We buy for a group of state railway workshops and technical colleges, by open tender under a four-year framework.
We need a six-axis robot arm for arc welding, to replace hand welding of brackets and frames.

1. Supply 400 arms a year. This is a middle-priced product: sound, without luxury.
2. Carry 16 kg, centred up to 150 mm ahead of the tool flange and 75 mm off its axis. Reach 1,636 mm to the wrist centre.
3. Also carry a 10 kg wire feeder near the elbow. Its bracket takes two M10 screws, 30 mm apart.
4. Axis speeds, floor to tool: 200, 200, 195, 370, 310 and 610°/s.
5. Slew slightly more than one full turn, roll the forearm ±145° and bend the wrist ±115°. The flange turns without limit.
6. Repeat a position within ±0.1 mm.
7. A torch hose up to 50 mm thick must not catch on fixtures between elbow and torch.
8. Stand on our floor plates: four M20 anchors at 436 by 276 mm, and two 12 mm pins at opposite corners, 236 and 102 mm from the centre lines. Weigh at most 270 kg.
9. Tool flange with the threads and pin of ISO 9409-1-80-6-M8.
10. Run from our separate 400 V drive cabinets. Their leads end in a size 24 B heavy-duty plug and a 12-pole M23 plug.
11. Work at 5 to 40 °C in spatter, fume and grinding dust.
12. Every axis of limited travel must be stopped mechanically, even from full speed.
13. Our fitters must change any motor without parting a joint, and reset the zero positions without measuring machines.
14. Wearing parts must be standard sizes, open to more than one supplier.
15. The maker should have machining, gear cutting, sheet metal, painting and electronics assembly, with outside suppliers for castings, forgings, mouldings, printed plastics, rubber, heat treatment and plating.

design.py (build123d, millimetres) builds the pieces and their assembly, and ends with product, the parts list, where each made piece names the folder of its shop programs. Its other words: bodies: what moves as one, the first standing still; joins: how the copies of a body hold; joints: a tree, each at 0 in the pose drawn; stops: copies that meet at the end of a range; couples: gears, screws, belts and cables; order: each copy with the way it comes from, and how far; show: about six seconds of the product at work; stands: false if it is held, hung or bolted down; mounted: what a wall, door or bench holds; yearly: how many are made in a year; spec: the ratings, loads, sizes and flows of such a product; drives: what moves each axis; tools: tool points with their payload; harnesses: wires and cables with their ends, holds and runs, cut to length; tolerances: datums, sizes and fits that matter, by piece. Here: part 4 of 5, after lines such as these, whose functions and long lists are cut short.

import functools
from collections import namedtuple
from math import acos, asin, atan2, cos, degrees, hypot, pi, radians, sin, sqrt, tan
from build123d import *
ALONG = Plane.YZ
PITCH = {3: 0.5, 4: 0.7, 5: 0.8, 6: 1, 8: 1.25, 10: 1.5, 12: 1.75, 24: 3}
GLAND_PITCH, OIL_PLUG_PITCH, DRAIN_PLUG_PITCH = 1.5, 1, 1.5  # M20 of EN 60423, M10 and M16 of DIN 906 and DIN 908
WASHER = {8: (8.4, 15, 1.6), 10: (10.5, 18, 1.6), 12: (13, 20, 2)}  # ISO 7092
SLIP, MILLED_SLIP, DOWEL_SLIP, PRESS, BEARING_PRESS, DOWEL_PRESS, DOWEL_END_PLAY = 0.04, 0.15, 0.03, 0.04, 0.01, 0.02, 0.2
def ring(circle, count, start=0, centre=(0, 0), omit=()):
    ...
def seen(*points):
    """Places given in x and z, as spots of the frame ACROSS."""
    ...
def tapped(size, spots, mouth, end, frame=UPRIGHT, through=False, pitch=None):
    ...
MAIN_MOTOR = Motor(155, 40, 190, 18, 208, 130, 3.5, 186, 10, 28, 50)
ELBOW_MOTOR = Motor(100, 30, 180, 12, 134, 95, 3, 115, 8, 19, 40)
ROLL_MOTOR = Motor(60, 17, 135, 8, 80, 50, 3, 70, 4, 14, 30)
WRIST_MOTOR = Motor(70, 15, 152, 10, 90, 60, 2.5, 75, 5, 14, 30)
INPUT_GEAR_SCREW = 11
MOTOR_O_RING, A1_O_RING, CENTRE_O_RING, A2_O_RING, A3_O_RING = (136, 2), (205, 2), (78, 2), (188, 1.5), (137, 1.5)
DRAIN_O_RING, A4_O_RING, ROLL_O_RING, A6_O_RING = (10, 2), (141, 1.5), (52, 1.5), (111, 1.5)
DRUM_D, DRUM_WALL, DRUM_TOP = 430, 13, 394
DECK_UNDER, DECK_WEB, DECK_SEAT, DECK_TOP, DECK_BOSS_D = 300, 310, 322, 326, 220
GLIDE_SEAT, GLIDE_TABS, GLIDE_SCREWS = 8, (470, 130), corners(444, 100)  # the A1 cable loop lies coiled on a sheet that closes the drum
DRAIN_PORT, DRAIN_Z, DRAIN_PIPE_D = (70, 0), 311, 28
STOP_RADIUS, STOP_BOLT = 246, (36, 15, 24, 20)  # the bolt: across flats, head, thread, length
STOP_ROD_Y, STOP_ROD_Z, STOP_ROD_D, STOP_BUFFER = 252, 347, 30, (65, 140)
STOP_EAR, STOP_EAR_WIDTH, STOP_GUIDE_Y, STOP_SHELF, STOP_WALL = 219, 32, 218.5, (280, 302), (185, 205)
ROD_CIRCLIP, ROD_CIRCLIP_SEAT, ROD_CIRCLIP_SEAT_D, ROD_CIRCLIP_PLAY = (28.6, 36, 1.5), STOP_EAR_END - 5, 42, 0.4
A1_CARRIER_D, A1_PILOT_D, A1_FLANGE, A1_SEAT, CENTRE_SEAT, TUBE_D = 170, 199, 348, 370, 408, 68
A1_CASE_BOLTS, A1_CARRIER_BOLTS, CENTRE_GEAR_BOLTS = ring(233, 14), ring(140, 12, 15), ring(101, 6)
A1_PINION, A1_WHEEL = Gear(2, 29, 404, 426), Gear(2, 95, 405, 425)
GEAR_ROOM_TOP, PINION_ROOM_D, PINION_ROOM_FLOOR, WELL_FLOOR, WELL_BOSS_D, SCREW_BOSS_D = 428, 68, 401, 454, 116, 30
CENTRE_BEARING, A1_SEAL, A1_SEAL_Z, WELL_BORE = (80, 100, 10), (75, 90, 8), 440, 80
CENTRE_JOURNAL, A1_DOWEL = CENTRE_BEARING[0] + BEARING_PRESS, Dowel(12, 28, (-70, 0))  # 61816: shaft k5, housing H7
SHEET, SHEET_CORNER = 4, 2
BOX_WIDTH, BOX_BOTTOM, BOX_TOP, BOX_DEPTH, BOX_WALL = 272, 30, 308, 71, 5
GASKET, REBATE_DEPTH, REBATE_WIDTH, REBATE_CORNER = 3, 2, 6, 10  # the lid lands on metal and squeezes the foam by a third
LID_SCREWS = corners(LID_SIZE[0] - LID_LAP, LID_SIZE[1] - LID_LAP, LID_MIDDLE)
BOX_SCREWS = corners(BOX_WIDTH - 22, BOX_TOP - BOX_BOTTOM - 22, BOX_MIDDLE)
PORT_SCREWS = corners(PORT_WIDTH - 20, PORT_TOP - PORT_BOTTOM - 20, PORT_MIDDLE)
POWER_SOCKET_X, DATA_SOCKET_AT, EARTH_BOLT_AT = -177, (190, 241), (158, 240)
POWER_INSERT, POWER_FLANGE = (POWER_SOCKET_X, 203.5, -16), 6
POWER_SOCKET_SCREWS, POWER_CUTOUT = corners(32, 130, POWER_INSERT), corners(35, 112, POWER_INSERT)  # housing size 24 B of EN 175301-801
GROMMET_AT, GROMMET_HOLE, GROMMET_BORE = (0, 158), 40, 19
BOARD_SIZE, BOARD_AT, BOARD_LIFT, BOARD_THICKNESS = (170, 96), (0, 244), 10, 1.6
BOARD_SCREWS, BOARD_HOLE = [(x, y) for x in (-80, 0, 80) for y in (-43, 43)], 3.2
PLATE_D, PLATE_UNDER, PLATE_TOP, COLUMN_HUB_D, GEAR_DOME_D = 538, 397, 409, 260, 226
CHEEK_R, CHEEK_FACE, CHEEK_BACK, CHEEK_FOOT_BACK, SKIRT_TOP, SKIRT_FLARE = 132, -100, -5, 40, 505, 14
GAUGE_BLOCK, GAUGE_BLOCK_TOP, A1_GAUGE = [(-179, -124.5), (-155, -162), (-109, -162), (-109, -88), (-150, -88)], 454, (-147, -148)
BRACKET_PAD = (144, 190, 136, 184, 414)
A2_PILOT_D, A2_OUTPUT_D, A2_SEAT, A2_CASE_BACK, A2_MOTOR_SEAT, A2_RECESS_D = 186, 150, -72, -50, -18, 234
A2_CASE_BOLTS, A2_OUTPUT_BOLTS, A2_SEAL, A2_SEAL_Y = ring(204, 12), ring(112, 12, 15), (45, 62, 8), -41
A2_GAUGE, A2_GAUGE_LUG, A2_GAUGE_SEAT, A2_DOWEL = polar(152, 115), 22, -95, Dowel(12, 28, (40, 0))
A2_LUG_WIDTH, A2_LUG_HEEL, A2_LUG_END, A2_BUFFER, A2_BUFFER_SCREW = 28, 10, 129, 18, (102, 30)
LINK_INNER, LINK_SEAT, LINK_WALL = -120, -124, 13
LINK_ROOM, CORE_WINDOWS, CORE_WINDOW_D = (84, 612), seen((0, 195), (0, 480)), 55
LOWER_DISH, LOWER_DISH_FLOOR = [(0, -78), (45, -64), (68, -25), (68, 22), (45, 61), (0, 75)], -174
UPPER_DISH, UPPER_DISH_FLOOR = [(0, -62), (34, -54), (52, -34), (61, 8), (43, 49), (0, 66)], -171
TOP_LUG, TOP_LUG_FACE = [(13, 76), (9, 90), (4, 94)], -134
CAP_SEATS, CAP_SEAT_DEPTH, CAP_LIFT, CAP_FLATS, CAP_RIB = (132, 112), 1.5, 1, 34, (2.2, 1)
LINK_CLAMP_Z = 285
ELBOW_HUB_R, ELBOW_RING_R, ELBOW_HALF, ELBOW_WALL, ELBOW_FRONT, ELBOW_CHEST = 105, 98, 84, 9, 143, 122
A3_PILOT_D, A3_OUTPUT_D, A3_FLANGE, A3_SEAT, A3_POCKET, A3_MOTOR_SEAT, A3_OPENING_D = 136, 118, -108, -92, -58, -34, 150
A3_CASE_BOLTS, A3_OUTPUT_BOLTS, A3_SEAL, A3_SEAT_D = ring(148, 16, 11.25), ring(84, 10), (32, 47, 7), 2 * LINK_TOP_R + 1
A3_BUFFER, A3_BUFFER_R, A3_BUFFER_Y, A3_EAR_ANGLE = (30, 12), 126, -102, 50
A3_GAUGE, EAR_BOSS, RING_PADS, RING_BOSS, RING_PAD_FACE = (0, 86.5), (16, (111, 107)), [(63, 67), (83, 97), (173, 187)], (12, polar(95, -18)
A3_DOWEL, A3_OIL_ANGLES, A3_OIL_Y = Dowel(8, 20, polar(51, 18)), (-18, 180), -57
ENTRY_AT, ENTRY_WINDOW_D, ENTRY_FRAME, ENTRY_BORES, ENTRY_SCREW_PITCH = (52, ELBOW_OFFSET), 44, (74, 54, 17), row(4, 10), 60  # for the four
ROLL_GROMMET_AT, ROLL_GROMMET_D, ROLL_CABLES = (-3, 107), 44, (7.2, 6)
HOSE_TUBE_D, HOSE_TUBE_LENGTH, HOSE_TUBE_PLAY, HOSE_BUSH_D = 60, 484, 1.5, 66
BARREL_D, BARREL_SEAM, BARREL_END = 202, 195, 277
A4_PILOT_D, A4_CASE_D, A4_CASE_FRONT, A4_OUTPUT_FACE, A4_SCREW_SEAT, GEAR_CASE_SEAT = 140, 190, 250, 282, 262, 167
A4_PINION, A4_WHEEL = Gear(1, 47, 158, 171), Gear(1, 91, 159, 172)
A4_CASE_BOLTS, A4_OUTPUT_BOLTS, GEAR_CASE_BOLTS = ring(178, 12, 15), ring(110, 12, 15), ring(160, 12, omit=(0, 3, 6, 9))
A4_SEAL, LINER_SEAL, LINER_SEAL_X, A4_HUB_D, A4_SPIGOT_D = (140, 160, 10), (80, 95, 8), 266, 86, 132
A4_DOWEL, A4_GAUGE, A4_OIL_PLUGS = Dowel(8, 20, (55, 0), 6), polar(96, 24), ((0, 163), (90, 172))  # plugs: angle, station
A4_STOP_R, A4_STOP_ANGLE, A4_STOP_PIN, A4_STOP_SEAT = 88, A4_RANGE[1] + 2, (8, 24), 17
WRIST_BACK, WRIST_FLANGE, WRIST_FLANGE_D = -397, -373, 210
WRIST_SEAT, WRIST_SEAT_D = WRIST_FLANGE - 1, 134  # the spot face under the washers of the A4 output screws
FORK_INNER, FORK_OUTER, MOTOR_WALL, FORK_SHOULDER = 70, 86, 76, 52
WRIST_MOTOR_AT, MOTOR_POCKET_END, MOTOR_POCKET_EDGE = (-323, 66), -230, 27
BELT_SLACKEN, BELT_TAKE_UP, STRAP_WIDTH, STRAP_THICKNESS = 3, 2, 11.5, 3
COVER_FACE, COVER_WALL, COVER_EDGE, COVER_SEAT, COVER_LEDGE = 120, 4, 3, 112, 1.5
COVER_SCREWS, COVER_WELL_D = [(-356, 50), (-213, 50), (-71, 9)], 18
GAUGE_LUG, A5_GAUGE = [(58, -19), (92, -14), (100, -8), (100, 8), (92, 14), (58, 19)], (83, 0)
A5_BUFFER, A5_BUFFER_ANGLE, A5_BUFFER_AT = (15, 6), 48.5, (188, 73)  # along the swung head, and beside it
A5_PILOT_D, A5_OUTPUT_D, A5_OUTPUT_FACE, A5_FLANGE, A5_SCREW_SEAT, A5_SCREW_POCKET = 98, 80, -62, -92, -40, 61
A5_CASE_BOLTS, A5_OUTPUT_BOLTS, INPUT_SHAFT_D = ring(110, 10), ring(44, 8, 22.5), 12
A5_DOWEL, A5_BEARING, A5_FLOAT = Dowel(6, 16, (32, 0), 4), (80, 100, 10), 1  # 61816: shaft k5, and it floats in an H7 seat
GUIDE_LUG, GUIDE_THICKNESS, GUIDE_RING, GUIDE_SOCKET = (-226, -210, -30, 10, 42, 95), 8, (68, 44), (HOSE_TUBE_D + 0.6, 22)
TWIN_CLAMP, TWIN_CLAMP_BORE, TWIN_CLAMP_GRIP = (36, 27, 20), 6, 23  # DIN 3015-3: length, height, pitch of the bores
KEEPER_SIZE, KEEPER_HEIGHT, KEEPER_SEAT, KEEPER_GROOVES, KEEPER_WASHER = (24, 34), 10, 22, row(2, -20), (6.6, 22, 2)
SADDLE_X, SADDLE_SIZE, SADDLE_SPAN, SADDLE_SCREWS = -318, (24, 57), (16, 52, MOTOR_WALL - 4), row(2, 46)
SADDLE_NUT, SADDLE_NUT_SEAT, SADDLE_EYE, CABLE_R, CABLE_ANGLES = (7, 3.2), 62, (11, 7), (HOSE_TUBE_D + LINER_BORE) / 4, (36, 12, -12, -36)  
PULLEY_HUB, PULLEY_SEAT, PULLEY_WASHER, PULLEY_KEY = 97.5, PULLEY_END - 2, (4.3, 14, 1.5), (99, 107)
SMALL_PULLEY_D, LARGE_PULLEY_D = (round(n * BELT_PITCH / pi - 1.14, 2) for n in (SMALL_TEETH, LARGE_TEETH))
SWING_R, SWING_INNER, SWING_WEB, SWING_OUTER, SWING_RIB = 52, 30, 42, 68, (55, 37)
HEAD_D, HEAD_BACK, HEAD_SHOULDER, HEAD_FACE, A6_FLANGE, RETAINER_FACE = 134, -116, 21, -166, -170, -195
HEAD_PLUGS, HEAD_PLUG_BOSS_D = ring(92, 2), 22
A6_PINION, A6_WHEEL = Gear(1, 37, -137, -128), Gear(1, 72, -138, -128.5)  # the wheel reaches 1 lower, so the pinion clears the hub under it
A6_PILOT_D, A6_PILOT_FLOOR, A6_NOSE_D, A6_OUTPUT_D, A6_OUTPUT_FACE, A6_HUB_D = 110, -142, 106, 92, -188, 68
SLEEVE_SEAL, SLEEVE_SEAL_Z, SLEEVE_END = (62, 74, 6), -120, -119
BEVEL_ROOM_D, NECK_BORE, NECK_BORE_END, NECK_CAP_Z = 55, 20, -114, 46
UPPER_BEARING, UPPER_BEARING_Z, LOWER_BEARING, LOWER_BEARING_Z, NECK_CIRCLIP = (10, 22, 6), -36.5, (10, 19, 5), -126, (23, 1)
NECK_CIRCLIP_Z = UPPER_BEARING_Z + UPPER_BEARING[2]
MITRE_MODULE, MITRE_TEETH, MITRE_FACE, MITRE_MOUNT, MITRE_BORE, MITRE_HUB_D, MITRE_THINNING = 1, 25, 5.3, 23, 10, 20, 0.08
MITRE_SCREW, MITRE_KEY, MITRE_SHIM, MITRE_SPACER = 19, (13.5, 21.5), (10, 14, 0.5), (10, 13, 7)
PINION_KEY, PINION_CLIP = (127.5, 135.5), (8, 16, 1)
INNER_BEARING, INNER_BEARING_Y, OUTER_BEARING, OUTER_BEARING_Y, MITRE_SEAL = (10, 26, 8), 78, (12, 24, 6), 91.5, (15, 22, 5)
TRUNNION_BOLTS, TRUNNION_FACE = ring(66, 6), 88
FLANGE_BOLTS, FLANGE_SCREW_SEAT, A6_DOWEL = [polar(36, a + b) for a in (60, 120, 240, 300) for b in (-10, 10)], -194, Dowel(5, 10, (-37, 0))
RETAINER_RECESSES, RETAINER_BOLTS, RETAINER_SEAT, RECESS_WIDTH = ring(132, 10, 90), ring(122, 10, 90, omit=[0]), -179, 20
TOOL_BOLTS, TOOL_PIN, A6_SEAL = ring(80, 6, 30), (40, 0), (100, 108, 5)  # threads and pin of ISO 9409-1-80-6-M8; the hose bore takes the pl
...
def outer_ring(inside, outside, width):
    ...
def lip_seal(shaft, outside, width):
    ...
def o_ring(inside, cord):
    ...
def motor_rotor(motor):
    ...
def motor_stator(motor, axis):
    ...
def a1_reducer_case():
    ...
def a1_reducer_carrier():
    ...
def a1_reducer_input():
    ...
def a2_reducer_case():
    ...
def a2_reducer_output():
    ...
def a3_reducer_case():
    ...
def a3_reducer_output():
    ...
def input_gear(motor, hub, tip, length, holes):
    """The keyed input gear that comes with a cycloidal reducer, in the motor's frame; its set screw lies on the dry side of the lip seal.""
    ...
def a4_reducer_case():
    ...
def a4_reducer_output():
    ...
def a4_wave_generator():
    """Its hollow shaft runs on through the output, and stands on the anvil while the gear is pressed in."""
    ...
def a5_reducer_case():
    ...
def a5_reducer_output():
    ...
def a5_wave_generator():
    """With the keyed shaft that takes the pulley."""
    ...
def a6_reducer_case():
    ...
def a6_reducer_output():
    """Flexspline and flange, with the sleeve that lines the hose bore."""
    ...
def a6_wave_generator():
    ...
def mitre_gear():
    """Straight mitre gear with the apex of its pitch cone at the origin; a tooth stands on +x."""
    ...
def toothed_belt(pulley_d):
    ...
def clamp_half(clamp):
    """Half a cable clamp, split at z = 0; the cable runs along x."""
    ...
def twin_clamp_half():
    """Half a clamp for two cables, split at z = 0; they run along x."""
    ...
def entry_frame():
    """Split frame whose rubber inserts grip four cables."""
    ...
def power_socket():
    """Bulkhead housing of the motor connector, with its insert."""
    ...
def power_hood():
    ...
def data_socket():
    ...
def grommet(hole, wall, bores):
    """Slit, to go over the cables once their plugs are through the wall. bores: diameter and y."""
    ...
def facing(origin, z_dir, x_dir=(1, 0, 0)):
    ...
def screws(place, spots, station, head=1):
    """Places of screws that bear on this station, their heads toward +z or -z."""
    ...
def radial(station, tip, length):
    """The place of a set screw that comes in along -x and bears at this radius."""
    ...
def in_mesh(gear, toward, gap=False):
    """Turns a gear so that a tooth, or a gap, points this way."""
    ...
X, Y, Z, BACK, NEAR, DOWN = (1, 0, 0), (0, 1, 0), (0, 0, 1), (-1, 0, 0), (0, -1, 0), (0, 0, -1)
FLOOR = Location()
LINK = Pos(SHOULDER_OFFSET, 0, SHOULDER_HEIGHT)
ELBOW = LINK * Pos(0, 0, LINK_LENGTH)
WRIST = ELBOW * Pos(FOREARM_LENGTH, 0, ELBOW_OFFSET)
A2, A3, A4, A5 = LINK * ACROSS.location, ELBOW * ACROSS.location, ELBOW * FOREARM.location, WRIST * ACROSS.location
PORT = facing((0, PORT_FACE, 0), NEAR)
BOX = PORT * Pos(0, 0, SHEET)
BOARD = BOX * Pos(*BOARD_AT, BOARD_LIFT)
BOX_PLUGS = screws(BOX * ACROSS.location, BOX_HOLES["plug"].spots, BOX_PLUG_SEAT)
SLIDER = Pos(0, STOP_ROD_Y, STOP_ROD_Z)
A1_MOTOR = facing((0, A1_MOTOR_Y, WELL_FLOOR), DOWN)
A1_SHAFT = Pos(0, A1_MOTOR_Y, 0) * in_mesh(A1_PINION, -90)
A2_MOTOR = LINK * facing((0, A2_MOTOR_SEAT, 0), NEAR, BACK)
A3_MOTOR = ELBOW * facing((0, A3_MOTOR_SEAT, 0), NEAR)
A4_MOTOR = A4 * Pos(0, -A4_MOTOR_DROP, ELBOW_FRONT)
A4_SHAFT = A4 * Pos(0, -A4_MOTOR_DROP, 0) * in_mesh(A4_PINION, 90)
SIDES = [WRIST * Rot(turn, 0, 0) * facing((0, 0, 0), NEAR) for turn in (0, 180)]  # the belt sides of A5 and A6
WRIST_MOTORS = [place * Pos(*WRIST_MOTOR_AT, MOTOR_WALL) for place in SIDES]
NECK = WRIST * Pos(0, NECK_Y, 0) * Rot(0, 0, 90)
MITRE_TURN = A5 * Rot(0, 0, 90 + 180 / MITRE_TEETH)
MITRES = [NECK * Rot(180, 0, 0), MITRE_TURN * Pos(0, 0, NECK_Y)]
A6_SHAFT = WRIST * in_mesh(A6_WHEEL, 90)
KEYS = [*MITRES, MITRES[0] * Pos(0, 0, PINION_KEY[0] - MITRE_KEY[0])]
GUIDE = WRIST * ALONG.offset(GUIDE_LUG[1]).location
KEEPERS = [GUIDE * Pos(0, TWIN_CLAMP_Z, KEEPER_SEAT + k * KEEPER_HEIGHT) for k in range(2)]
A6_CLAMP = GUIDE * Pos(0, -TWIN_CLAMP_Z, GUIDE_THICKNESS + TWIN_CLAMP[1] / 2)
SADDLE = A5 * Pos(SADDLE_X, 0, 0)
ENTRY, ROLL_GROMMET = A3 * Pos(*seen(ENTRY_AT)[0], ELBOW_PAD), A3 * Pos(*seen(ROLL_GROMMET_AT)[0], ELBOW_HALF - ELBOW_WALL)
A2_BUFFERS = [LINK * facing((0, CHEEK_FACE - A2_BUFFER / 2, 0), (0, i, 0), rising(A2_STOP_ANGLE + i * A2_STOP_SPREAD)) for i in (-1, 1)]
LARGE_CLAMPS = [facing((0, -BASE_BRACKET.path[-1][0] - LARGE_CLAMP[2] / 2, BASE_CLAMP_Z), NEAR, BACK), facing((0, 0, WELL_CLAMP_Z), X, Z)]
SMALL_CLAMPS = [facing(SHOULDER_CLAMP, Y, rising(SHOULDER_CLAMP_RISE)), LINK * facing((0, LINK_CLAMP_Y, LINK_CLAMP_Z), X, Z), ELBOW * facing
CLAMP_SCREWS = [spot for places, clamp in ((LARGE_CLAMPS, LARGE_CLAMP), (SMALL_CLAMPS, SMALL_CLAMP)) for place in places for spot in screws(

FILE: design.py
BRACKETS = {
    "base": (facing((0, 0, DECK_UNDER), DOWN, NEAR), BASE_BRACKET_HOLES),
    "well": (Pos(0, 0, WELL_FLOOR), WELL_BRACKET_HOLES),
    "shoulder": (facing((SHOULDER_CLAMP[0], SHOULDER_CLAMP[1] - SMALL_CLAMP[2] / 2, BRACKET_PAD[4]), Z, Y), SHOULDER_BRACKET_HOLES),
    "link": (LINK * facing((0, LINK_BRACKET_SEAT, LINK_CLAMP_Z), Y), LINK_BRACKET_HOLES),
    "elbow": (ELBOW * facing((0, ELBOW_PAD, ELBOW_CLAMP[2]), Y, BACK), ELBOW_BRACKET_HOLES),
}
EARTH_LUGS = [*screws(BRACKETS["base"][0] * ALONG.location, [BASE_EARTH], BASE_BRACKET_HOLES["clamp"].mouth), *screws(BRACKETS["link"][0] * ALONG.location, [LINK_EARTH], LINK_BRACKET_HOLES["clamp"].mouth)]
OIL_PLUGS = [spot for place, holes, face in ((FLOOR, COLUMN_HOLES, WELL_FLOOR), (A2, A2_FLANGE_HOLES, A2_MOTOR_SEAT)) for spot in screws(place, holes["oil plug"].spots, face)]
SUNK_PLUGS = [*[place * h.frame.location * Pos(*h.spots[0], h.mouth - 2) for place, table in ((ELBOW, ELBOW_HOLES), (A4, GEAR_CASE_HOLES)) for name, h in table.items() if "oil plug" in name], *screws(WRIST, HEAD_PLUGS, HEAD_BACK)]
SEALING_CAPS = [A5 * Pos(0, 0, SWING_INNER), *screws(A2, CORE_WINDOWS, LINK_INNER, -1)]
# Each gauge: its place, the diameter of its head, the length of its body, and how far its feeler reaches
GAUGES = {
    "A1": (Pos(*A1_GAUGE, GAUGE_BLOCK_TOP), 12, 9, GAUGE_BLOCK_TOP - DRUM_TOP - 2),
    "A2": (A2 * Pos(*seen(A2_GAUGE)[0], A2_GAUGE_SEAT), 12, 20, A2_GAUGE_SEAT - LINK_INNER - 2),
    "A3": (screws(A3, seen(A3_GAUGE), TOP_LUG_FACE, -1)[0], 12, 13, A3_SEAT - TOP_LUG_FACE - 2),
    "A4": (WRIST * ALONG.location * Pos(*A4_GAUGE, WRIST_FLANGE), 12, 20, WRIST_FLANGE - WRIST_BACK - 1),
    "A5": (screws(A5, seen(A5_GAUGE), -FORK_OUTER, -1)[0], 16, 13, FORK_OUTER - FORK_INNER),
}
# Each output flange: its dowel, and the place of the joint face
DOWELS = {"A1": (A1_DOWEL, Pos(0, 0, DECK_SEAT)), "A2": (A2_DOWEL, A2 * Pos(0, 0, LINK_SEAT)), "A3": (A3_DOWEL, A3 * Pos(0, 0, LINK_SEAT)),
          "A4": (A4_DOWEL, A4 * Pos(0, 0, A4_OUTPUT_FACE)), "A5": (A5_DOWEL, A5 * Pos(0, 0, A5_OUTPUT_FACE)), "A6": (A6_DOWEL, WRIST * Pos(0, 0, A6_OUTPUT_FACE))}
# The screws that clamp a casting to a reducer's output bear on washers
A1_SEATS, A4_SEATS = screws(FLOOR, A1_CARRIER_BOLTS, DECK_UNDER, -1), screws(WRIST * ALONG.location, A4_OUTPUT_BOLTS, WRIST_SEAT)
A2_SEATS, A3_SEATS = screws(A2, A2_OUTPUT_BOLTS, LINK_HOLES["A2 head"].end, -1), screws(A3, A3_OUTPUT_BOLTS, LINK_HOLES["A3 head"].end, -1)
A5_SEATS = screws(A5, A5_OUTPUT_BOLTS, A5_SCREW_SEAT)  # at 18 kN a screw, friction carries 380 N m


def dowel_place(axis):
    dowel, face = DOWELS[axis]
    return face * Plane((*dowel.spot, 0), x_dir=(*dowel.spot, 0), z_dir=DOWN).location


if __name__ == "__main__":
    side_cover, motor_pulley, motor_strap, a2_buffer, cable_keeper = make_side_cover(), make_motor_pulley(), make_motor_strap(), make_a2_buffer(), make_cable_keeper()
    assembly = Compound(children=[
        FLOOR * make_base(),  # Base-1
        SLIDER * make_stop_slider(),  # Stop slider-1
        SLIDER * ALONG.location * stop_rod(),  # Stop rod-1
        *[SLIDER * facing((0, 0, 0), end, Y) * Pos(0, 0, ROD_CIRCLIP_SEAT + ROD_CIRCLIP_PLAY) * open_ring(*ROD_CIRCLIP, 5) for end in (X, BACK)],  # Rod circlip
        *[SLIDER * ALONG.offset(x).location * plain_ring(STOP_ROD_D - 0.6, *STOP_BUFFER) for x in (STOP_EAR - STOP_BUFFER[1], -STOP_EAR)],  # A1 buffer
        SLIDER * Pos(STOP_EAR + STOP_EAR_WIDTH / 2, 0, (STOP_ROD_D - SLIP) / 2 + 16) * set_screw(6, 16),  # Rod set screw-1
        FLOOR * make_cable_tube(),  # Cable tube-1
        facing((0, 0, GLIDE_SEAT), DOWN) * make_glide_sheet(),  # Glide sheet-1
        *[place * sunk_screw(5, 16) for place in screws(FLOOR, GLIDE_SCREWS, GLIDE_SEAT - SHEET, -1)],  # Glide screw
        facing((DRUM_D / 2 - 1, 0, DRAIN_Z), X, Y) * set_screw(16, 10),  # Drain plug-1
        PORT * make_interface_plate(),  # Interface plate-1
        *[place * sunk_screw(5, 16) for place in screws(PORT, PORT_SCREWS, SHEET)],  # Plate screw
        BOX * make_connector_box(),  # Connector box-1
        *[place * cap_screw(5, 16) for place in screws(PORT, BOX_SCREWS, 0, -1)],  # Box screw
        BOX * Pos(0, 0, BOX_DEPTH - REBATE_DEPTH) * make_lid_gasket(),  # Lid gasket-1
        BOX * Pos(0, 0, BOX_DEPTH) * make_box_lid(),  # Box lid-1
        *[place * sunk_screw(5, 16) for place in screws(BOX, LID_SCREWS, BOX_DEPTH + SHEET)],  # Lid screw
        BOX_PLUGS[1] * hex_part(27, 10, 20, 6),  # Vent plug-1
        *[place * stud_part(30, 4, 20, 6, 8) for place in BOX_PLUGS[::2]],  # Blanking plug
        BOARD * make_resolver_board(),  # Resolver board-1
        *[place * hex_part(5.5, BOARD_LIFT, 3, 4, 7) for place in screws(BOARD, BOARD_SCREWS, -BOARD_LIFT)],  # Board spacer
        *[place * cap_screw(3, 6) for place in screws(BOARD, BOARD_SCREWS, BOARD_THICKNESS)],  # Board screw
        PORT * Pos(*GROMMET_AT) * grommet(GROMMET_HOLE, SHEET, [(GROMMET_BORE, 0)]),  # Grommet-1
        BOX * power_socket(),  # Motor socket-1
        BOX * power_hood(),  # Motor plug-1
        *[place * button_screw(4, 10) for place in screws(BOX, POWER_SOCKET_SCREWS, POWER_FLANGE)],  # Socket screw
        BOX * Pos(*DATA_SOCKET_AT) * data_socket(),  # Data socket-1
        PORT * Pos(*DATA_SOCKET_AT) * Rot(180, 0, 0) * hex_part(24, 3, 20, 0, 3),  # Socket nut-1
        BOX * Pos(*EARTH_BOLT_AT) * button_screw(10, 16),  # Earth bolt-1
        PORT * Pos(*EARTH_BOLT_AT, -LUG_THICKNESS) * Rot(180, 0, 0) * hex_part(16, 8.4, 10, 0, 8.4),  # Earth nut-1
        FLOOR * a1_reducer_carrier(),  # A1 reducer carrier-1
        FLOOR * a1_reducer_case(),  # A1 reducer case-1
        in_mesh(A1_WHEEL, 90, True) * a1_reducer_input(),  # A1 reducer input-1
        Pos(0, 0, A1_SEAT - 0.4 * A1_O_RING[1]) * o_ring(*A1_O_RING),  # A1 O-ring-1
        Pos(0, 0, CENTRE_SEAT - 0.4 * CENTRE_O_RING[1]) * o_ring(*CENTRE_O_RING),  # Centre O-ring-1
        Pos(*DRAIN_PORT, DECK_SEAT + 0.4 * DRAIN_O_RING[1]) * o_ring(*DRAIN_O_RING),  # Drain O-ring-1
        *[place * plain_ring(*WASHER[12]) for place in A1_SEATS],  # A1 carrier washer
        *[place * Pos(0, 0, WASHER[12][2]) * cap_screw(12, 40) for place in A1_SEATS],  # A1 carrier screw
        dowel_place("A1") * dowel_pin(A1_DOWEL),  # A1 dowel-1
        *[place * cap_screw(10, 40) for place in screws(FLOOR, A1_CASE_BOLTS, A1_FLANGE, -1)],  # A1 case screw
        in_mesh(A1_WHEEL, 90, True) * make_centre_gear(),  # Centre gear-1
        *[place * cap_screw(6, 20) for place in screws(in_mesh(A1_WHEEL, 90, True), CENTRE_GEAR_BOLTS, CENTRE_GEAR_HOLES["head"].end)],  # Centre gear screw
        Pos(0, 0, GEAR_ROOM_TOP) * inner_ring(*CENTRE_BEARING),  # Centre bearing inner ring-1
        Pos(0, 0, GEAR_ROOM_TOP) * outer_ring(*CENTRE_BEARING),  # Centre bearing outer ring-1
        Pos(0, 0, A1_SEAL_Z + A1_SEAL[2]) * Rot(180, 0, 0) * lip_seal(*A1_SEAL),  # A1 lip seal-1
        FLOOR * make_column(),  # Column-1
        Pos(-STOP_RADIUS, 0, PLATE_UNDER) * Rot(180, 0, 0) * hex_part(*STOP_BOLT),  # A1 stop bolt-1
        *[place * stud_part(14, 3, 10, 8, 5) for place in OIL_PLUGS],  # Oil plug
        A1_MOTOR * motor_stator(MAIN_MOTOR, "A1"),  # A1 motor-1
        A1_SHAFT * facing((0, 0, WELL_FLOOR), DOWN) * motor_rotor(MAIN_MOTOR),  # A1 rotor-1
        A1_SHAFT * make_a1_pinion(),  # A1 pinion-1
        A1_SHAFT * radial(A1_PINION_HOLES["set screw"].spots[0][1], key_top(MAIN_MOTOR.shaft), 8) * set_screw(6, 8),  # A1 set screw-1
        *[place * Pos(0, 0, -0.4 * MOTOR_O_RING[1]) * o_ring(*MOTOR_O_RING) for place in (A1_MOTOR, A2_MOTOR)],  # Motor O-ring
        *[spot * cap_screw(10, 30) for place in (A1_MOTOR, A2_MOTOR) for spot in screws(place, motor_bolts(MAIN_MOTOR), -MAIN_MOTOR.flange, -1)],  # Main motor screw
        A2 * a2_reducer_case(),  # A2 reducer case-1
        A2 * a2_reducer_output(),  # A2 reducer output-1
        A2 * Pos(0, 0, A2_CASE_BACK - 0.4 * A2_O_RING[1]) * o_ring(*A2_O_RING),  # A2 O-ring-1
        A2 * make_a2_motor_flange(),  # A2 motor flange-1
        A2 * Pos(0, 0, A2_SEAL_Y + A2_SEAL[2]) * Rot(180, 0, 0) * lip_seal(*A2_SEAL),  # A2 lip seal-1
        *[place * cap_screw(10, 70) for place in screws(A2, A2_CASE_BOLTS, A2_MOTOR_SEAT)],  # A2 case screw
        A2_MOTOR * motor_stator(MAIN_MOTOR, "A2"),  # A2 motor-1
        A2_MOTOR * motor_rotor(MAIN_MOTOR),  # A2 rotor-1

        A2_MOTOR * input_gear(MAIN_MOTOR, A2_SEAL[0], 22, 94, A2_INPUT_HOLES),  # A2 input gear-1
        A2_MOTOR * radial(INPUT_GEAR_SCREW, key_top(MAIN_MOTOR.shaft), 5) * set_screw(5, 5),  # A2 set screw-1
        *[place * a2_buffer for place in A2_BUFFERS],  # A2 buffer
        *[place * sunk_screw(4, 30) for place in screws(A2, COLUMN_HOLES["A2 buffer"].spots, CHEEK_FACE - A2_BUFFER, -1)],  # Buffer screw
        LINK * make_link_arm(),  # Link arm-1
        *[place * plain_ring(*WASHER[12]) for place in A2_SEATS],  # A2 output washer
        *[place * Pos(0, 0, WASHER[12][2]) * cap_screw(12, 55) for place in A2_SEATS],  # A2 output screw
        dowel_place("A2") * dowel_pin(A2_DOWEL),  # A2 dowel-1
        *[place * plain_ring(*WASHER[10]) for place in A3_SEATS],  # A3 output washer
        *[place * Pos(0, 0, WASHER[10][2]) * cap_screw(10, 50) for place in A3_SEATS],  # A3 output screw
        dowel_place("A3") * dowel_pin(A3_DOWEL),  # A3 dowel-1
        LINK * facing((0, LOWER_DISH_FLOOR - CAP_LIFT, 0), NEAR) * make_shoulder_cap(),  # Shoulder cap-1
        ELBOW * facing((0, UPPER_DISH_FLOOR - CAP_LIFT, 0), NEAR) * make_elbow_cap(),  # Elbow cap-1
        ELBOW * make_elbow_housing(),  # Elbow housing-1
        A3 * a3_reducer_case(),  # A3 reducer case-1
        A3 * a3_reducer_output(),  # A3 reducer output-1
        A3 * Pos(0, 0, A3_SEAT - 0.4 * A3_O_RING[1]) * o_ring(*A3_O_RING),  # A3 O-ring-1
        *[place * cap_screw(6, 30) for place in screws(A3, A3_CASE_BOLTS, A3_FLANGE, -1)],  # A3 case screw
        A3 * Pos(0, 0, A3_POCKET + A3_SEAL[2]) * Rot(180, 0, 0) * lip_seal(*A3_SEAL),  # A3 lip seal-1
        A3_MOTOR * motor_stator(ELBOW_MOTOR, "A3"),  # A3 motor-1
        A3_MOTOR * motor_rotor(ELBOW_MOTOR),  # A3 rotor-1
        A3_MOTOR * input_gear(ELBOW_MOTOR, A3_SEAL[0], 16, 80, A3_INPUT_HOLES),  # A3 input gear-1
        A3_MOTOR * radial(INPUT_GEAR_SCREW, key_top(ELBOW_MOTOR.shaft), 3) * set_screw(3, 3),  # A3 set screw-1
        *[place * cap_screw(8, 25) for place in screws(A3_MOTOR, motor_bolts(ELBOW_MOTOR), -ELBOW_MOTOR.flange, -1)],  # A3 motor screw
        *[ELBOW * place * stud_part(*A3_BUFFER, 8, 10) for place in (facing((A3_BUFFER_R, A3_BUFFER_Y, 0), DOWN), UPPER_EAR.location * Pos(A3_BUFFER_R, A3_BUFFER_Y))],  # A3 buffer
        A4 * make_gear_case(),  # A4 gear case-1
        *[place * cap_screw(8, 40) for place in screws(A4, GEAR_CASE_BOLTS, GEAR_CASE_SEAT)],  # Gear case screw
        A4 * make_hose_liner(),  # Hose liner-1
        A4 * Pos(0, 0, HOSE_TUBE_PLAY) * make_hose_tube(),  # Hose tube-1
        A4 * make_hose_bush(),  # Hose bush-1
        *[place * set_screw(10, 8) for place in SUNK_PLUGS],  # Sunk oil plug
        A4_MOTOR * Pos(0, 0, -0.4 * ROLL_O_RING[1]) * o_ring(*ROLL_O_RING),  # A4 motor O-ring-1
        A4 * Pos(0, 0, BARREL_SEAM + 0.4 * A4_O_RING[1]) * o_ring(*A4_O_RING),  # A4 O-ring-1
        A4 * Pos(0, 0, LINER_SEAL_X + LINER_SEAL[2]) * Rot(180, 0, 0) * lip_seal(*LINER_SEAL),  # Liner lip seal-1
        A4_MOTOR * motor_stator(ROLL_MOTOR, "A4"),  # A4 motor-1
        A4_SHAFT * Pos(0, 0, ELBOW_FRONT) * motor_rotor(ROLL_MOTOR),  # A4 rotor-1
        *[place * cap_screw(4, 16) for place in screws(A4_MOTOR, motor_bolts(ROLL_MOTOR), -ROLL_MOTOR.flange, -1)],  # A4 motor screw
        A4_SHAFT * make_a4_pinion(),  # A4 pinion-1
        A4_SHAFT * radial(A4_PINION_HOLES["set screw"].spots[0][1], key_top(ROLL_MOTOR.shaft), 5) * set_screw(4, 5),  # Set screw-1
        A4 * in_mesh(A4_WHEEL, -90, True) * make_a4_gear(),  # A4 gear-1
        A4 * a4_reducer_case(),  # A4 reducer case-1
        A4 * a4_reducer_output(),  # A4 reducer output-1
        A4 * a4_wave_generator(),  # A4 wave generator-1
        A4 * make_barrel_ring(),  # Barrel ring-1
        A4 * Pos(0, 0, BARREL_END - 1) * Rot(180, 0, 0) * lip_seal(*A4_SEAL),  # A4 lip seal-1
        *[place * cap_screw(6, 80) for place in screws(A4, A4_CASE_BOLTS, A4_SCREW_SEAT)],  # A4 case screw
        WRIST * make_wrist_body(),  # Wrist body-1
        GUIDE * make_hose_guide(),  # Hose guide-1
        *[place * cap_screw(5, 20) for place in screws(GUIDE, GUIDE_SCREWS, GUIDE_THICKNESS)],  # Guide screw
        *[place * plain_ring(*WASHER[8]) for place in A4_SEATS],  # A4 output washer
        *[place * Pos(0, 0, WASHER[8][2]) * cap_screw(8, 35) for place in A4_SEATS],  # A4 output screw
        dowel_place("A4") * dowel_pin(A4_DOWEL),  # A4 dowel-1
        WRIST * ALONG.location * Pos(A4_STOP_R, 0, WRIST_BACK + A4_STOP_SEAT) * stop_pin(*A4_STOP_PIN),  # A4 stop pin-1
        *[place * stud_part(*A5_BUFFER, 4, 6) for place in (WRIST * face.location for face in A5_BUFFER_SEATS)],  # A5 buffer
        *[place * motor_stator(WRIST_MOTOR, "wrist") for place in WRIST_MOTORS],  # Wrist motor
        *[place * motor_rotor(WRIST_MOTOR) for place in WRIST_MOTORS],  # Wrist rotor
        *[place * Pos(WRIST_MOTOR_AT[0], y, FORK_OUTER) * motor_strap for place in SIDES for _, y in motor_bolts(WRIST_MOTOR, WRIST_MOTOR_AT)[1:3]],  # Motor strap
        *[spot * cap_screw(5, 25) for place in SIDES for spot in screws(place, motor_bolts(WRIST_MOTOR, WRIST_MOTOR_AT), FORK_OUTER + STRAP_THICKNESS)],  # Wrist motor screw
        *[place * Pos(*WRIST_MOTOR_AT) * motor_pulley for place in SIDES],  # Motor pulley
        *[place * Pos(*WRIST_MOTOR_AT) * radial(MOTOR_PULLEY_HOLES["set screw"].spots[0][1], key_top(WRIST_MOTOR.shaft), 5) * set_screw(4, 5) for place in SIDES],  # Set screw
        SIDES[0] * make_a5_pulley(),  # Axis pulley-1
        MITRE_TURN * make_a6_pulley(),  # Mitre pulley-1
        *[place * Pos(0, 0, PULLEY_SEAT) * plain_ring(*PULLEY_WASHER) for place in SIDES],  # Pulley washer
        *[place * Pos(0, 0, PULLEY_SEAT + PULLEY_WASHER[2]) * button_screw(4, 10) for place in SIDES],  # Pulley screw
        SIDES[0] * toothed_belt(LARGE_PULLEY_D),  # Toothed belt-1
        SIDES[1] * toothed_belt(SMALL_PULLEY_D),  # A6 toothed belt-1
        *[place * side_cover for place in SIDES],  # Side cover
        *[spot * cap_screw(5, 35) for place in SIDES for spot in screws(place, COVER_SCREWS, COVER_SEAT)],  # Cover screw
        A5 * a5_reducer_case(),  # A5 reducer case-1
        A5 * a5_reducer_output(),  # A5 reducer output-1
        SIDES[0] * a5_wave_generator(),  # A5 wave generator-1
        dowel_place("A5") * dowel_pin(A5_DOWEL),  # A5 dowel-1
        *[place * cap_screw(5, 20) for place in screws(A5, A5_CASE_BOLTS, A5_FLANGE, -1)],  # A5 case screw
        *[place * plain_ring(*WASHER[8]) for place in A5_SEATS],  # A5 output washer
        *[place * Pos(0, 0, WASHER[8][2]) * cap_screw(8, 35) for place in A5_SEATS],  # A5 output screw
        WRIST * make_swing_housing(),  # Swing housing-1
        *[place * sleeve((0, BEVEL_ROOM_D, 4)) for place in SEALING_CAPS],  # Sealing cap
        A5 * make_trunnion(),  # Trunnion-1
        A5 * Pos(0, 0, FORK_OUTER - A5_BEARING[2]) * inner_ring(*A5_BEARING),  # A5 bearing inner ring-1
        A5 * Pos(0, 0, FORK_OUTER - A5_BEARING[2]) * outer_ring(*A5_BEARING),  # A5 bearing outer ring-1
        *[place * cap_screw(4, 30) for place in screws(A5, TRUNNION_BOLTS, TRUNNION_FACE)],  # Trunnion screw
        MITRE_TURN * make_mitre_shaft(),  # Mitre shaft-1
        MITRE_TURN * parallel_key(INPUT_SHAFT_D, *PULLEY_KEY),  # Pulley key-1
        A5 * Pos(0, 0, INNER_BEARING_Y) * inner_ring(*INNER_BEARING),  # Mitre bearing inner ring-1
        A5 * Pos(0, 0, INNER_BEARING_Y) * outer_ring(*INNER_BEARING),  # Mitre bearing outer ring-1
        A5 * Pos(0, 0, OUTER_BEARING_Y) * inner_ring(*OUTER_BEARING),  # Pulley bearing inner ring-1
        A5 * Pos(0, 0, OUTER_BEARING_Y) * outer_ring(*OUTER_BEARING),  # Pulley bearing outer ring-1
        A5 * Pos(0, 0, OUTER_BEARING_Y - 0.3) * Rot(180, 0, 0) * lip_seal(*MITRE_SEAL),  # Mitre lip seal-1
        *[place * mitre_gear() for place in MITRES],  # Mitre gear
        *[place * radial(MITRE_SCREW, key_top(MITRE_BORE), 3) * set_screw(3, 3) for place in MITRES],  # Small set screw
        *[place * parallel_key(MITRE_BORE, *MITRE_KEY) for place in KEYS],  # Mitre key
        *[place * Pos(0, 0, MITRE_MOUNT) * plain_ring(*MITRE_SHIM) for place in MITRES],  # Mitre shim
        NECK * Pos(0, 0, NECK_CIRCLIP_Z) * plain_ring(*MITRE_SPACER),  # Mitre spacer-1
        NECK * make_neck_shaft(),  # Neck shaft-1
        NECK * Pos(0, 0, UPPER_BEARING_Z) * inner_ring(*UPPER_BEARING),  # Neck bearing inner ring-1
        NECK * Pos(0, 0, UPPER_BEARING_Z) * outer_ring(*UPPER_BEARING),  # Neck bearing outer ring-1
        NECK * Pos(0, 0, NECK_CIRCLIP_Z) * open_ring(18, *NECK_CIRCLIP, 5),  # Neck circlip-1
        NECK * Pos(0, 0, NECK_CAP_Z) * sleeve((0, UPPER_BEARING[1], 4)),  # Neck cap-1
        NECK * Pos(0, 0, LOWER_BEARING_Z) * inner_ring(*LOWER_BEARING),  # Pinion bearing inner ring-1
        NECK * Pos(0, 0, LOWER_BEARING_Z) * outer_ring(*LOWER_BEARING),  # Pinion bearing outer ring-1
        NECK * make_a6_pinion(),  # A6 pinion-1
        NECK * Pos(0, 0, A6_PINION.start - PINION_CLIP[2]) * open_ring(*PINION_CLIP, 7),  # Pinion clip-1
        A6_SHAFT * make_a6_gear(),  # A6 gear-1
        A6_SHAFT * a6_wave_generator(),  # A6 wave generator-1
        WRIST * a6_reducer_case(),  # A6 reducer case-1
        WRIST * a6_reducer_output(),  # A6 reducer output-1
        WRIST * Pos(0, 0, HEAD_FACE - 0.4 * A6_O_RING[1]) * o_ring(*A6_O_RING),  # A6 O-ring-1
        WRIST * Pos(0, 0, SLEEVE_SEAL_Z) * Rot(180, 0, 0) * lip_seal(*SLEEVE_SEAL),  # Sleeve lip seal-1
        WRIST * make_retainer(),  # Retainer-1
        *[place * cap_screw(5, 25) for place in screws(WRIST, RETAINER_BOLTS, RETAINER_SEAT, -1)],  # Retainer screw
        WRIST * Pos(0, 0, RETAINER_FACE) * lip_seal(*A6_SEAL),  # A6 lip seal-1
        WRIST * make_tool_flange(),  # Tool flange-1
        *[place * cap_screw(5, 16) for place in screws(WRIST, FLANGE_BOLTS, FLANGE_SCREW_SEAT, -1)],  # Flange screw
        dowel_place("A6") * dowel_pin(A6_DOWEL),  # A6 dowel-1
        GAUGES["A1"][0] * gauge_cartridge(*GAUGES["A1"][1:]),  # A1 gauge cartridge-1
        GAUGES["A2"][0] * gauge_cartridge(*GAUGES["A2"][1:]),  # A2 gauge cartridge-1
        GAUGES["A3"][0] * gauge_cartridge(*GAUGES["A3"][1:]),  # A3 gauge cartridge-1
        GAUGES["A4"][0] * gauge_cartridge(*GAUGES["A4"][1:]),  # A4 gauge cartridge-1
        GAUGES["A5"][0] * gauge_cartridge(*GAUGES["A5"][1:]),  # A5 gauge cartridge-1
        BRACKETS["base"][0] * make_base_bracket(),  # Base cable bracket-1
        BRACKETS["well"][0] * make_well_bracket(),  # Column cable bracket-1
        BRACKETS["shoulder"][0] * make_shoulder_bracket(),  # Shoulder cable bracket-1
        BRACKETS["link"][0] * make_link_bracket(),  # Link cable bracket-1
        BRACKETS["elbow"][0] * make_elbow_bracket(),  # Elbow cable bracket-1
        *[spot * cap_screw(6, 16) for place, holes in BRACKETS.values() for spot in screws(place, holes["foot"].spots, holes["foot"].mouth)],  # Bracket screw
        *[place * Pos(0, 0, LUG_THICKNESS) * cap_screw(6, 8) for place in EARTH_LUGS],  # Earth screw
        *[place * Rot(turn, 0, 0) * clamp_half(LARGE_CLAMP) for place in LARGE_CLAMPS for turn in (180, 0)],  # Large cable clamp
        *[place * Rot(turn, 0, 0) * clamp_half(SMALL_CLAMP) for place in SMALL_CLAMPS for turn in (180, 0)],  # Small cable clamp
        *[place * cap_screw(6, 35) for place in CLAMP_SCREWS],  # Clamp screw
        *[A6_CLAMP * Rot(0, turn, 0) * twin_clamp_half() for turn in (180, 0)],  # Twin cable clamp
        A6_CLAMP * Pos(0, 0, TWIN_CLAMP_GRIP - TWIN_CLAMP[1] / 2) * cap_screw(6, 45),  # Twin clamp screw-1
        SADDLE * make_cable_saddle(),  # Cable saddle-1
        *[place * cable_keeper for place in KEEPERS],  # Cable keeper
        KEEPERS[1] * Pos(0, 0, KEEPER_HEIGHT) * plain_ring(*KEEPER_WASHER),  # Keeper washer-1
        KEEPERS[1] * Pos(0, 0, KEEPER_HEIGHT + KEEPER_WASHER[2]) * cap_screw(6, 55),  # Keeper screw-1
        *[place * Rot(0, 0, 90) * hex_part(*SADDLE_NUT, 4, 0, SADDLE_NUT[1]) for place in screws(SADDLE, SADDLE_SCREWS, SADDLE_NUT_SEAT, -1)],  # Saddle nut
        *[place * cap_screw(4, 25) for place in screws(A5, WRIST_HOLES["saddle head"].spots, WRIST_HOLES["saddle head"].end)],  # Saddle screw
        ENTRY * entry_frame(),  # Cable entry frame-1
        *[place * cap_screw(5, 30) for place in screws(ENTRY, ring(ENTRY_SCREW_PITCH, 2), ENTRY_FRAME[2])],  # Frame screw
        ROLL_GROMMET * grommet(ROLL_GROMMET_D, ELBOW_WALL, zip(ROLL_CABLES, (10, -10))),  # A4 grommet-1
    ])


# ================================================================ product
def point(place, *local):
    return [round(v, 2) for v in (place * Pos(*local)).position] if local else [round(v, 2) for v in place.position]


def way(place, local=Z):
    return [round(v, 4) for v in (place * Pos(*local)).position - place.position]


def each(name, last, first=1):
    return [f"{name}-{k}" for k in range(first, last + 1)]


def one(*names):
    return [f"{name}-1" for name in names]


def put(copies, source, travel):
    return {"put": [copies] if isinstance(copies, str) else copies, "from": source, "travel": travel}


def bearing(where):
    return one(f"{where} bearing inner ring", f"{where} bearing outer ring")


def washed(flange, count):
    return [*each(f"{flange} washer", count), *each(f"{flange} screw", count)]


def bolted(flange, count, source, travel):
    return [put(each(f"{flange} {part}", count), source, travel) for part in ("washer", "screw")]


def into_well(copies):
    """The upper A1 cable clamp is reached from over the column."""
    return {"put": copies, "path": [[50, 0, 0], [0, 0, 280]]}


def group(name, first, *later):
    return {"group": name, "steps": [{"put": first}, *later]}


def threads(table):
    return [{"male": False, "d": h.d, "pitch": h.pitch, "from": point(h.frame.location, *spot, h.mouth), "to": point(h.frame.location, *spot, h.end)} for h in table.values() if h.kind == "tap" for spot in h.spots]


def stud(size, length, pitch=None):
    return [{"male": True, "d": size, "pitch": pitch or PITCH[size], "from": [0, 0, 0], "to": [0, 0, -length]}]


def made(folder, material, finish):
    return {"folder": folder, "material": material, "finish": finish}


def bought(name, grams, finish="steel", material="steel", threads=None):
    return {"bought": name, "grams": grams, "finish": finish, "material": material, **({"threads": threads} if threads else {})}


def seal(sizes, grams):
    return bought("radial shaft seal {}x{}x{} FKM".format(*sizes), grams, "black rubber", "rubber FKM")


def hinge(name, on, moves, place, axis, limits=None):
    return {"name": name, "type": "hinge", "on": on, "moves": moves, "at": point(place), "axis": axis, **({"range": limits} if limits else {})}


def geared(follows, drive, ratio, follower, driver, **more):
    return {"follows": follows, "drive": drive, "ratio": ratio, "between": [follower, driver], **more}


IVORY, IVORY_PLASTIC, ANODISED = "#f1ebd8 paint", "#f1ebd8 plastic", "anodised aluminium"
CAST, BAR, GEAR_STEEL, PLATE, STRIP_STEEL = "aluminium A356", "aluminium 6061-T6", "case-hardening steel 16MnCr5", "mild steel S235", "structural steel S355"
A1_RATIO, A2_RATIO, A3_RATIO, A4_RATIO, A5_RATIO, A6_RATIO = 36.75, 145.6, 126, 50, 80, 30
# Motors and reducers have the main sizes of their class; bolt circles and input parts are made to order
MAIN_SERVO = "AC servo motor 400 V 3 kW 10 N m 5000 rpm, 155 flange, with shaft seal, resolver, thermistor and 24 V brake 22 N m"
ELBOW_SERVO = "AC servo motor 400 V 1.5 kW 4.5 N m 4500 rpm, 100 flange, with resolver, thermistor and 24 V brake 7 N m"
ROLL_SERVO = "AC servo motor 400 V 600 W 1.3 N m 6000 rpm, 60 flange, with shaft seal, resolver, thermistor and 24 V brake 1.5 N m"
WRIST_SERVO = "AC servo motor 400 V 400 W 1.1 N m 6000 rpm, 70 flange, with resolver, thermistor and 24 V brake 1.5 N m"
A1_UNIT = "hollow cycloidal reducer RV-120C 36.75:1 with main bearings, seals and input sleeve"
A2_UNIT = "cycloidal reducer RV-125N 145.6:1 with main bearings, seal and input gear"
A3_UNIT = "cycloidal reducer RV-42N 126:1 with main bearings, seal and input gear"
A4_UNIT = "large-bore strain wave reducer size 50 50:1 with crossed roller bearing"
A5_UNIT = "flat strain wave reducer size 32 80:1 with crossed roller bearing and input shaft"
A6_UNIT = "large-bore strain wave reducer size 36 30:1 with crossed roller bearing and through sleeve"
MOTOR_CONNECTOR = "heavy-duty connector size 24 B, 46 + PE, 500 V 16 A, with side-entry hood"
# Every screw is put in with thread lock
SCREWS = {
    "A1 carrier screw": "ISO4762 M12x40", "A1 case screw": "ISO4762 M10x40", "Centre gear screw": "ISO4762 M6x20", "Main motor screw": "ISO4762 M10x30",
    "A2 case screw": "ISO4762 M10x70", "A2 output screw": "ISO4762 M12x55", "A3 output screw": "ISO4762 M10x50", "A3 case screw": "ISO4762 M6x30",
    "A3 motor screw": "ISO4762 M8x25", "Gear case screw": "ISO4762 M8x40", "A4 motor screw": "ISO4762 M4x16", "A4 case screw": "ISO4762 M6x80",
    "A4 output screw": "ISO4762 M8x35", "Wrist motor screw": "ISO4762 M5x25", "Cover screw": "ISO4762 M5x35", "A5 case screw": "ISO4762 M5x20",
    "A5 output screw": "ISO4762 M8x35", "Trunnion screw": "ISO4762 M4x30", "Retainer screw": "ISO4762 M5x25", "Flange screw": "ISO4762 M5x16",
    "Saddle screw": "ISO4762 M4x25", "Saddle nut": "ISO4032 M4", "Keeper screw": "ISO4762 M6x55", "Guide screw": "ISO4762 M5x20", "Twin clamp screw": "ISO4762 M6x45", "Frame screw": "ISO4762 M5x30", "Buffer screw": "ISO10642 M4x30",
    "Bracket screw": "ISO4762 M6x16", "Clamp screw": "ISO4762 M6x35", "Box screw": "ISO4762 M5x16", "Board screw": "ISO4762 M3x6",
    "Glide screw": "ISO10642 M5x16", "Plate screw": "ISO10642 M5x16", "Lid screw": "ISO10642 M5x16", "Socket screw": "ISO7380 M4x10", "Pulley screw": "ISO7380 M4x10",
    "Earth bolt": "ISO7380 M10x16", "Earth nut": "ISO4032 M10", "Earth screw": "ISO4762 M6x8",
    "Rod set screw": "ISO4026 M6x16", "A1 set screw": "ISO4026 M6x8", "A2 set screw": "ISO4026 M5x5", "A3 set screw": "ISO4026 M3x3",
    "Set screw": "ISO4026 M4x5", "Small set screw": "ISO4026 M3x3",
}
PIECES = {
    "Base": made("base", CAST, IVORY),
    "Column": made("column", CAST, IVORY),
    "Link arm": made("link_arm", CAST, IVORY),
    "Elbow housing": made("elbow_housing", CAST, IVORY),
    "Wrist body": made("wrist_body", CAST, IVORY),
    "Swing housing": made("swing_housing", CAST, IVORY),

    "Side cover": made("side_cover", CAST, IVORY),
    "Connector box": made("connector_box", CAST, IVORY),
    "A4 gear case": made("gear_case", BAR, IVORY),
    "Barrel ring": made("barrel_ring", BAR, IVORY),
    "A2 motor flange": made("a2_motor_flange", BAR, "aluminium"),
    "Cable tube": made("cable_tube", BAR, "aluminium"),
    "Motor pulley": made("motor_pulley", BAR, ANODISED),
    "Axis pulley": made("axis_pulley", BAR, ANODISED),
    "Mitre pulley": made("mitre_pulley", BAR, ANODISED),
    "Hose liner": made("hose_liner", BAR, "dark grey anodised aluminium"),
    "Hose tube": made("hose_tube", "stainless steel 304", "stainless steel"),
    "Hose bush": made("hose_bush", "acetal (POM)", "black plastic"),
    "Hose guide": made("hose_guide", "PA12", "black plastic"),
    "Cable saddle": made("cable_saddle", "PA12", "black plastic"),
    "Cable keeper": made("cable_keeper", "PA12", "black plastic"),
    "A2 buffer": made("a2_buffer", "PA6", IVORY_PLASTIC),
    "Motor strap": made("motor_strap", STRIP_STEEL, "zinc steel"),
    "Centre gear": made("centre_gear", GEAR_STEEL, "steel"),
    "A1 pinion": made("a1_pinion", GEAR_STEEL, "steel"),
    "A4 pinion": made("a4_pinion", GEAR_STEEL, "steel"),
    "A4 gear": made("a4_gear", GEAR_STEEL, "steel"),
    "A6 pinion": made("a6_pinion", GEAR_STEEL, "steel"),
    "A6 gear": made("a6_gear", GEAR_STEEL, "steel"),
    "Neck shaft": made("neck_shaft", "alloy steel 42CrMo4", "steel"),
    "Mitre shaft": made("mitre_shaft", "alloy steel 42CrMo4", "steel"),
    "Trunnion": made("trunnion", "steel C45", "steel"),
    "Retainer": made("retainer", "steel C45", IVORY),
    "Tool flange": made("tool_flange", "alloy steel 42CrMo4", "blackened steel"),
    "Stop slider": made("stop_slider", "steel C45", "blackened steel"),
    "Shoulder cap": made("shoulder_cap", "ABS", IVORY_PLASTIC),
    "Elbow cap": made("elbow_cap", "ABS", IVORY_PLASTIC),
    "Interface plate": made("interface_plate", PLATE, IVORY),
    "Box lid": made("box_lid", PLATE, IVORY),
    "Glide sheet": made("glide_sheet", PLATE, "zinc steel"),
    "Lid gasket": made("lid_gasket", "foam", "black rubber"),
    "Base cable bracket": made("base_bracket", STRIP_STEEL, "zinc steel"),
    "Column cable bracket": made("well_bracket", STRIP_STEEL, "zinc steel"),
    "Shoulder cable bracket": made("shoulder_bracket", STRIP_STEEL, "zinc steel"),
    "Link cable bracket": made("link_bracket", STRIP_STEEL, "zinc steel"),
    "Elbow cable bracket": made("elbow_bracket", STRIP_STEEL, "zinc steel"),
    "Resolver board": made("resolver_board", "FR4", "green plastic"),
    "A1 motor": bought(MAIN_SERVO, 10500, IVORY),
    "A1 rotor": bought(MAIN_SERVO, 4000),
    "A2 motor": bought(MAIN_SERVO, 10500, IVORY),
    "A2 rotor": bought(MAIN_SERVO, 4000),
    "A3 motor": bought(ELBOW_SERVO, 4900, IVORY),
    "A3 rotor": bought(ELBOW_SERVO, 1600),
    "A4 motor": bought(ROLL_SERVO, 1300, IVORY),
    "A4 rotor": bought(ROLL_SERVO, 450),
    "Wrist motor": bought(WRIST_SERVO, 1400, IVORY, threads=threads(WRIST_MOTOR_HOLES)),
    "Wrist rotor": bought(WRIST_SERVO, 500),
    "A1 reducer case": bought(A1_UNIT, 5200),
    "A1 reducer carrier": bought(A1_UNIT, 10000, threads=threads(A1_CARRIER_HOLES)),
    "A1 reducer input": bought(A1_UNIT, 1100, threads=threads(A1_INPUT_HOLES)),
    "A2 reducer case": bought(A2_UNIT, 4000),
    "A2 reducer output": bought(A2_UNIT, 9900, threads=threads(A2_OUTPUT_HOLES)),
    "A2 input gear": bought(A2_UNIT, 480, threads=threads(A2_INPUT_HOLES)),
    "A3 reducer case": bought(A3_UNIT, 1700),
    "A3 reducer output": bought(A3_UNIT, 4600, threads=threads(A3_OUTPUT_HOLES)),
    "A3 input gear": bought(A3_UNIT, 210, threads=threads(A3_INPUT_HOLES)),
    "A4 reducer case": bought(A4_UNIT, 5600),
    "A4 reducer output": bought(A4_UNIT, 3500, threads=threads(A4_OUTPUT_HOLES)),
    "A4 wave generator": bought(A4_UNIT, 900),
    "A5 reducer case": bought(A5_UNIT, 900),
    "A5 reducer output": bought(A5_UNIT, 850, threads=threads(A5_OUTPUT_HOLES)),
    "A5 wave generator": bought(A5_UNIT, 250, threads=threads(INPUT_SHAFT_HOLES)),
    "A6 reducer case": bought(A6_UNIT, 900),
    "A6 reducer output": bought(A6_UNIT, 800, threads=threads(A6_OUTPUT_HOLES)),
    "A6 wave generator": bought(A6_UNIT, 300),
    "Mitre gear": bought("hardened mitre gear module 1, 25 teeth, bore 10 with keyway", 27, threads=threads(MITRE_HOLES)),
    "Mitre key": bought("parallel key DIN 6885 A 3x3x8", 0.5),
    "Pulley key": bought("parallel key DIN 6885 A 4x4x8", 1),
    "Mitre shim": bought("shim ring 10x14x0.5, picked to set the mesh", 0.3),
    "Mitre spacer": bought("ground distance sleeve 10x13x7", 3),
    "Neck circlip": bought("circlip for bores DIN 472 22x1", 1.2),
    "Pinion clip": {"bought": "DIN6799 8"},
    "Neck cap": bought("end cover seal 22x4 NBR", 3, "black rubber", "rubber NBR"),
    "Toothed belt": bought("toothed belt HTD 825-5M-9", 30, "black rubber", "rubber CR"),
    "A6 toothed belt": bought("toothed belt HTD 800-5M-9", 29, "black rubber", "rubber CR"),
    **{f"Centre bearing {part} ring": bought("ball bearing 61816 80x100x10", grams) for part, grams in (("inner", 50), ("outer", 100))},
    **{f"A5 bearing {part} ring": bought("ball bearing 61816-2RS 80x100x10", grams) for part, grams in (("inner", 50), ("outer", 100))},
    **{f"{where} bearing {part} ring": {"bought": f"BEARING {size}"} for where, size in (("Neck", 6900), ("Pinion", 6800), ("Mitre", 6000)) for part in ("inner", "outer")},
    **{f"Pulley bearing {part} ring": bought("ball bearing 61901-2RS 12x24x6", grams) for part, grams in (("inner", 4), ("outer", 7))},
    **{f"{axis} dowel": bought(f"hardened diamond locating pin {dowel.d}x{dowel.length}, shank {dowel.shank or dowel.d} p6, head f7", round(0.005 * dowel.d * (dowel.shank or dowel.d) * dowel.length, 1)) for axis, (dowel, _) in DOWELS.items()},
    **{f"{name} washer": bought(f"hardened washer ISO 7092 M{size}", grams) for name, size, grams in (("A1 carrier", 12, 2.8), ("A2 output", 12, 2.8), ("A3 output", 10, 2.1), ("A4 output", 8, 1.5), ("A5 output", 8, 1.5))},
    "A1 lip seal": seal(A1_SEAL, 25),
    "A2 lip seal": seal(A2_SEAL, 18),
    "A3 lip seal": seal(A3_SEAL, 11),
    "A4 lip seal": seal(A4_SEAL, 70),
    "A6 lip seal": seal(A6_SEAL, 15),
    "Liner lip seal": seal(LINER_SEAL, 25),
    "Sleeve lip seal": seal(SLEEVE_SEAL, 12),
    "Mitre lip seal": seal(MITRE_SEAL, 2),
    **{f"{name} O-ring": {"bought": "ORING {}x{}".format(*size), "material": "rubber NBR"} for name, size in (("A1", A1_O_RING), ("Centre", CENTRE_O_RING), ("A2", A2_O_RING), ("A3", A3_O_RING), ("Motor", MOTOR_O_RING),
                                                                                                           ("Drain", DRAIN_O_RING), ("A4", A4_O_RING), ("A4 motor", ROLL_O_RING), ("A6", A6_O_RING))},
    "Stop rod": bought("hardened shaft 30 h6 x 502 with two circlip grooves", 2784),
    "Rod circlip": bought("circlip for shafts DIN 471 30x1.5", 3.3),
    "A1 stop bolt": bought("hardened rest bolt M24x20, hexagon 36 x 15", 200, threads=stud(*STOP_BOLT[2:])),
    "A1 buffer": bought("polyester elastomer tube spring 30x65x140, 55 Shore D", 434, "black plastic", "TPE"),
    "A3 buffer": bought("rubber buffer 30x12 with M8 stud", 25, IVORY_PLASTIC, "rubber NBR", stud(8, 10)),
    "A4 stop pin": bought("hardened dowel pin {} p6 x {}".format(*A4_STOP_PIN), 9.4),
    "A5 buffer": bought("rubber buffer 15x6 with M4 stud", 4, IVORY_PLASTIC, "rubber NBR", stud(4, 6)),
    **{f"{axis} gauge cartridge": bought(f"mastering gauge cartridge M8 with cap, sprung feeler {reach} long", round(0.07 * head ** 2 + 0.15 * reach), threads=stud(8, body)) for axis, (_, head, body, reach) in GAUGES.items()},
    "Oil plug": bought("screw plug DIN 908 M10x1 with sealing ring", 8, threads=stud(10, 8, OIL_PLUG_PITCH)),
    "Sunk oil plug": bought("taper screw plug DIN 906 M10x1", 4, threads=stud(10, 8, OIL_PLUG_PITCH)),
    "Drain plug": bought("magnetic taper screw plug DIN 906 M16x1.5", 10, threads=stud(16, 10, DRAIN_PLUG_PITCH)),
    "Vent plug": bought("pressure vent M20x1.5", 9, IVORY_PLASTIC, "PA6", stud(20, 6, GLAND_PITCH)),
    "Blanking plug": bought("blanking plug M20x1.5", 5, IVORY_PLASTIC, "PA6", stud(20, 6, GLAND_PITCH)),
    "Board spacer": bought("hexagon spacer M3x10 male-female", 2, "brass", "brass", stud(3, 4) + threads({"screw": tapped(3, [(0, 0)], BOARD_LIFT, 3)})),
    "Grommet": bought(f"slit cable grommet {GROMMET_HOLE} x {GROMMET_BORE}", 7, "black rubber", "rubber EPDM"),
    "A4 grommet": bought(f"slit cable grommet {ROLL_GROMMET_D} for two cables", 20, "black rubber", "rubber EPDM"),
    "Cable entry frame": bought("split cable entry frame with four strain-relief inserts", 60, "black plastic", "PA6"),
    "Motor socket": bought(MOTOR_CONNECTOR, 380, IVORY, "aluminium"),
    "Motor plug": bought(MOTOR_CONNECTOR, 520, IVORY, "aluminium"),
    "Data socket": bought("angled panel socket M23 12-pole", 95, IVORY, "zinc", stud(20, 10, GLAND_PITCH)),
    "Socket nut": bought("lock nut M20x1.5", 5, "brass", "brass", threads({"socket": tapped(20, [(0, 0)], 0, 3, pitch=GLAND_PITCH)})),
    "Sealing cap": bought("end cover seal 55x4 NBR", 14, "black rubber", "rubber NBR"),
    "Keeper washer": bought("large washer ISO 7094 6.6x22x2", 5.4),
    "Pulley washer": bought("large washer 4.3x14x1.5", 1.6),
    "Large cable clamp": bought(f"cable clamp half DIN 3015 group 4, bore {LARGE_CLAMP[0]}", 17, "black plastic", "PA6"),
    "Small cable clamp": bought(f"cable clamp half DIN 3015 group 3, bore {SMALL_CLAMP[0]}", 12, "black plastic", "PA6"),
    "Twin cable clamp": bought(f"twin cable clamp half DIN 3015-3 group 1, bore {TWIN_CLAMP_BORE}", 8, "black plastic", "PA6"),
    **{name: {"bought": standard} for name, standard in SCREWS.items()},
}

BODIES = {
    "base": one("Base"),
    "stop slider": one("Stop slider"),
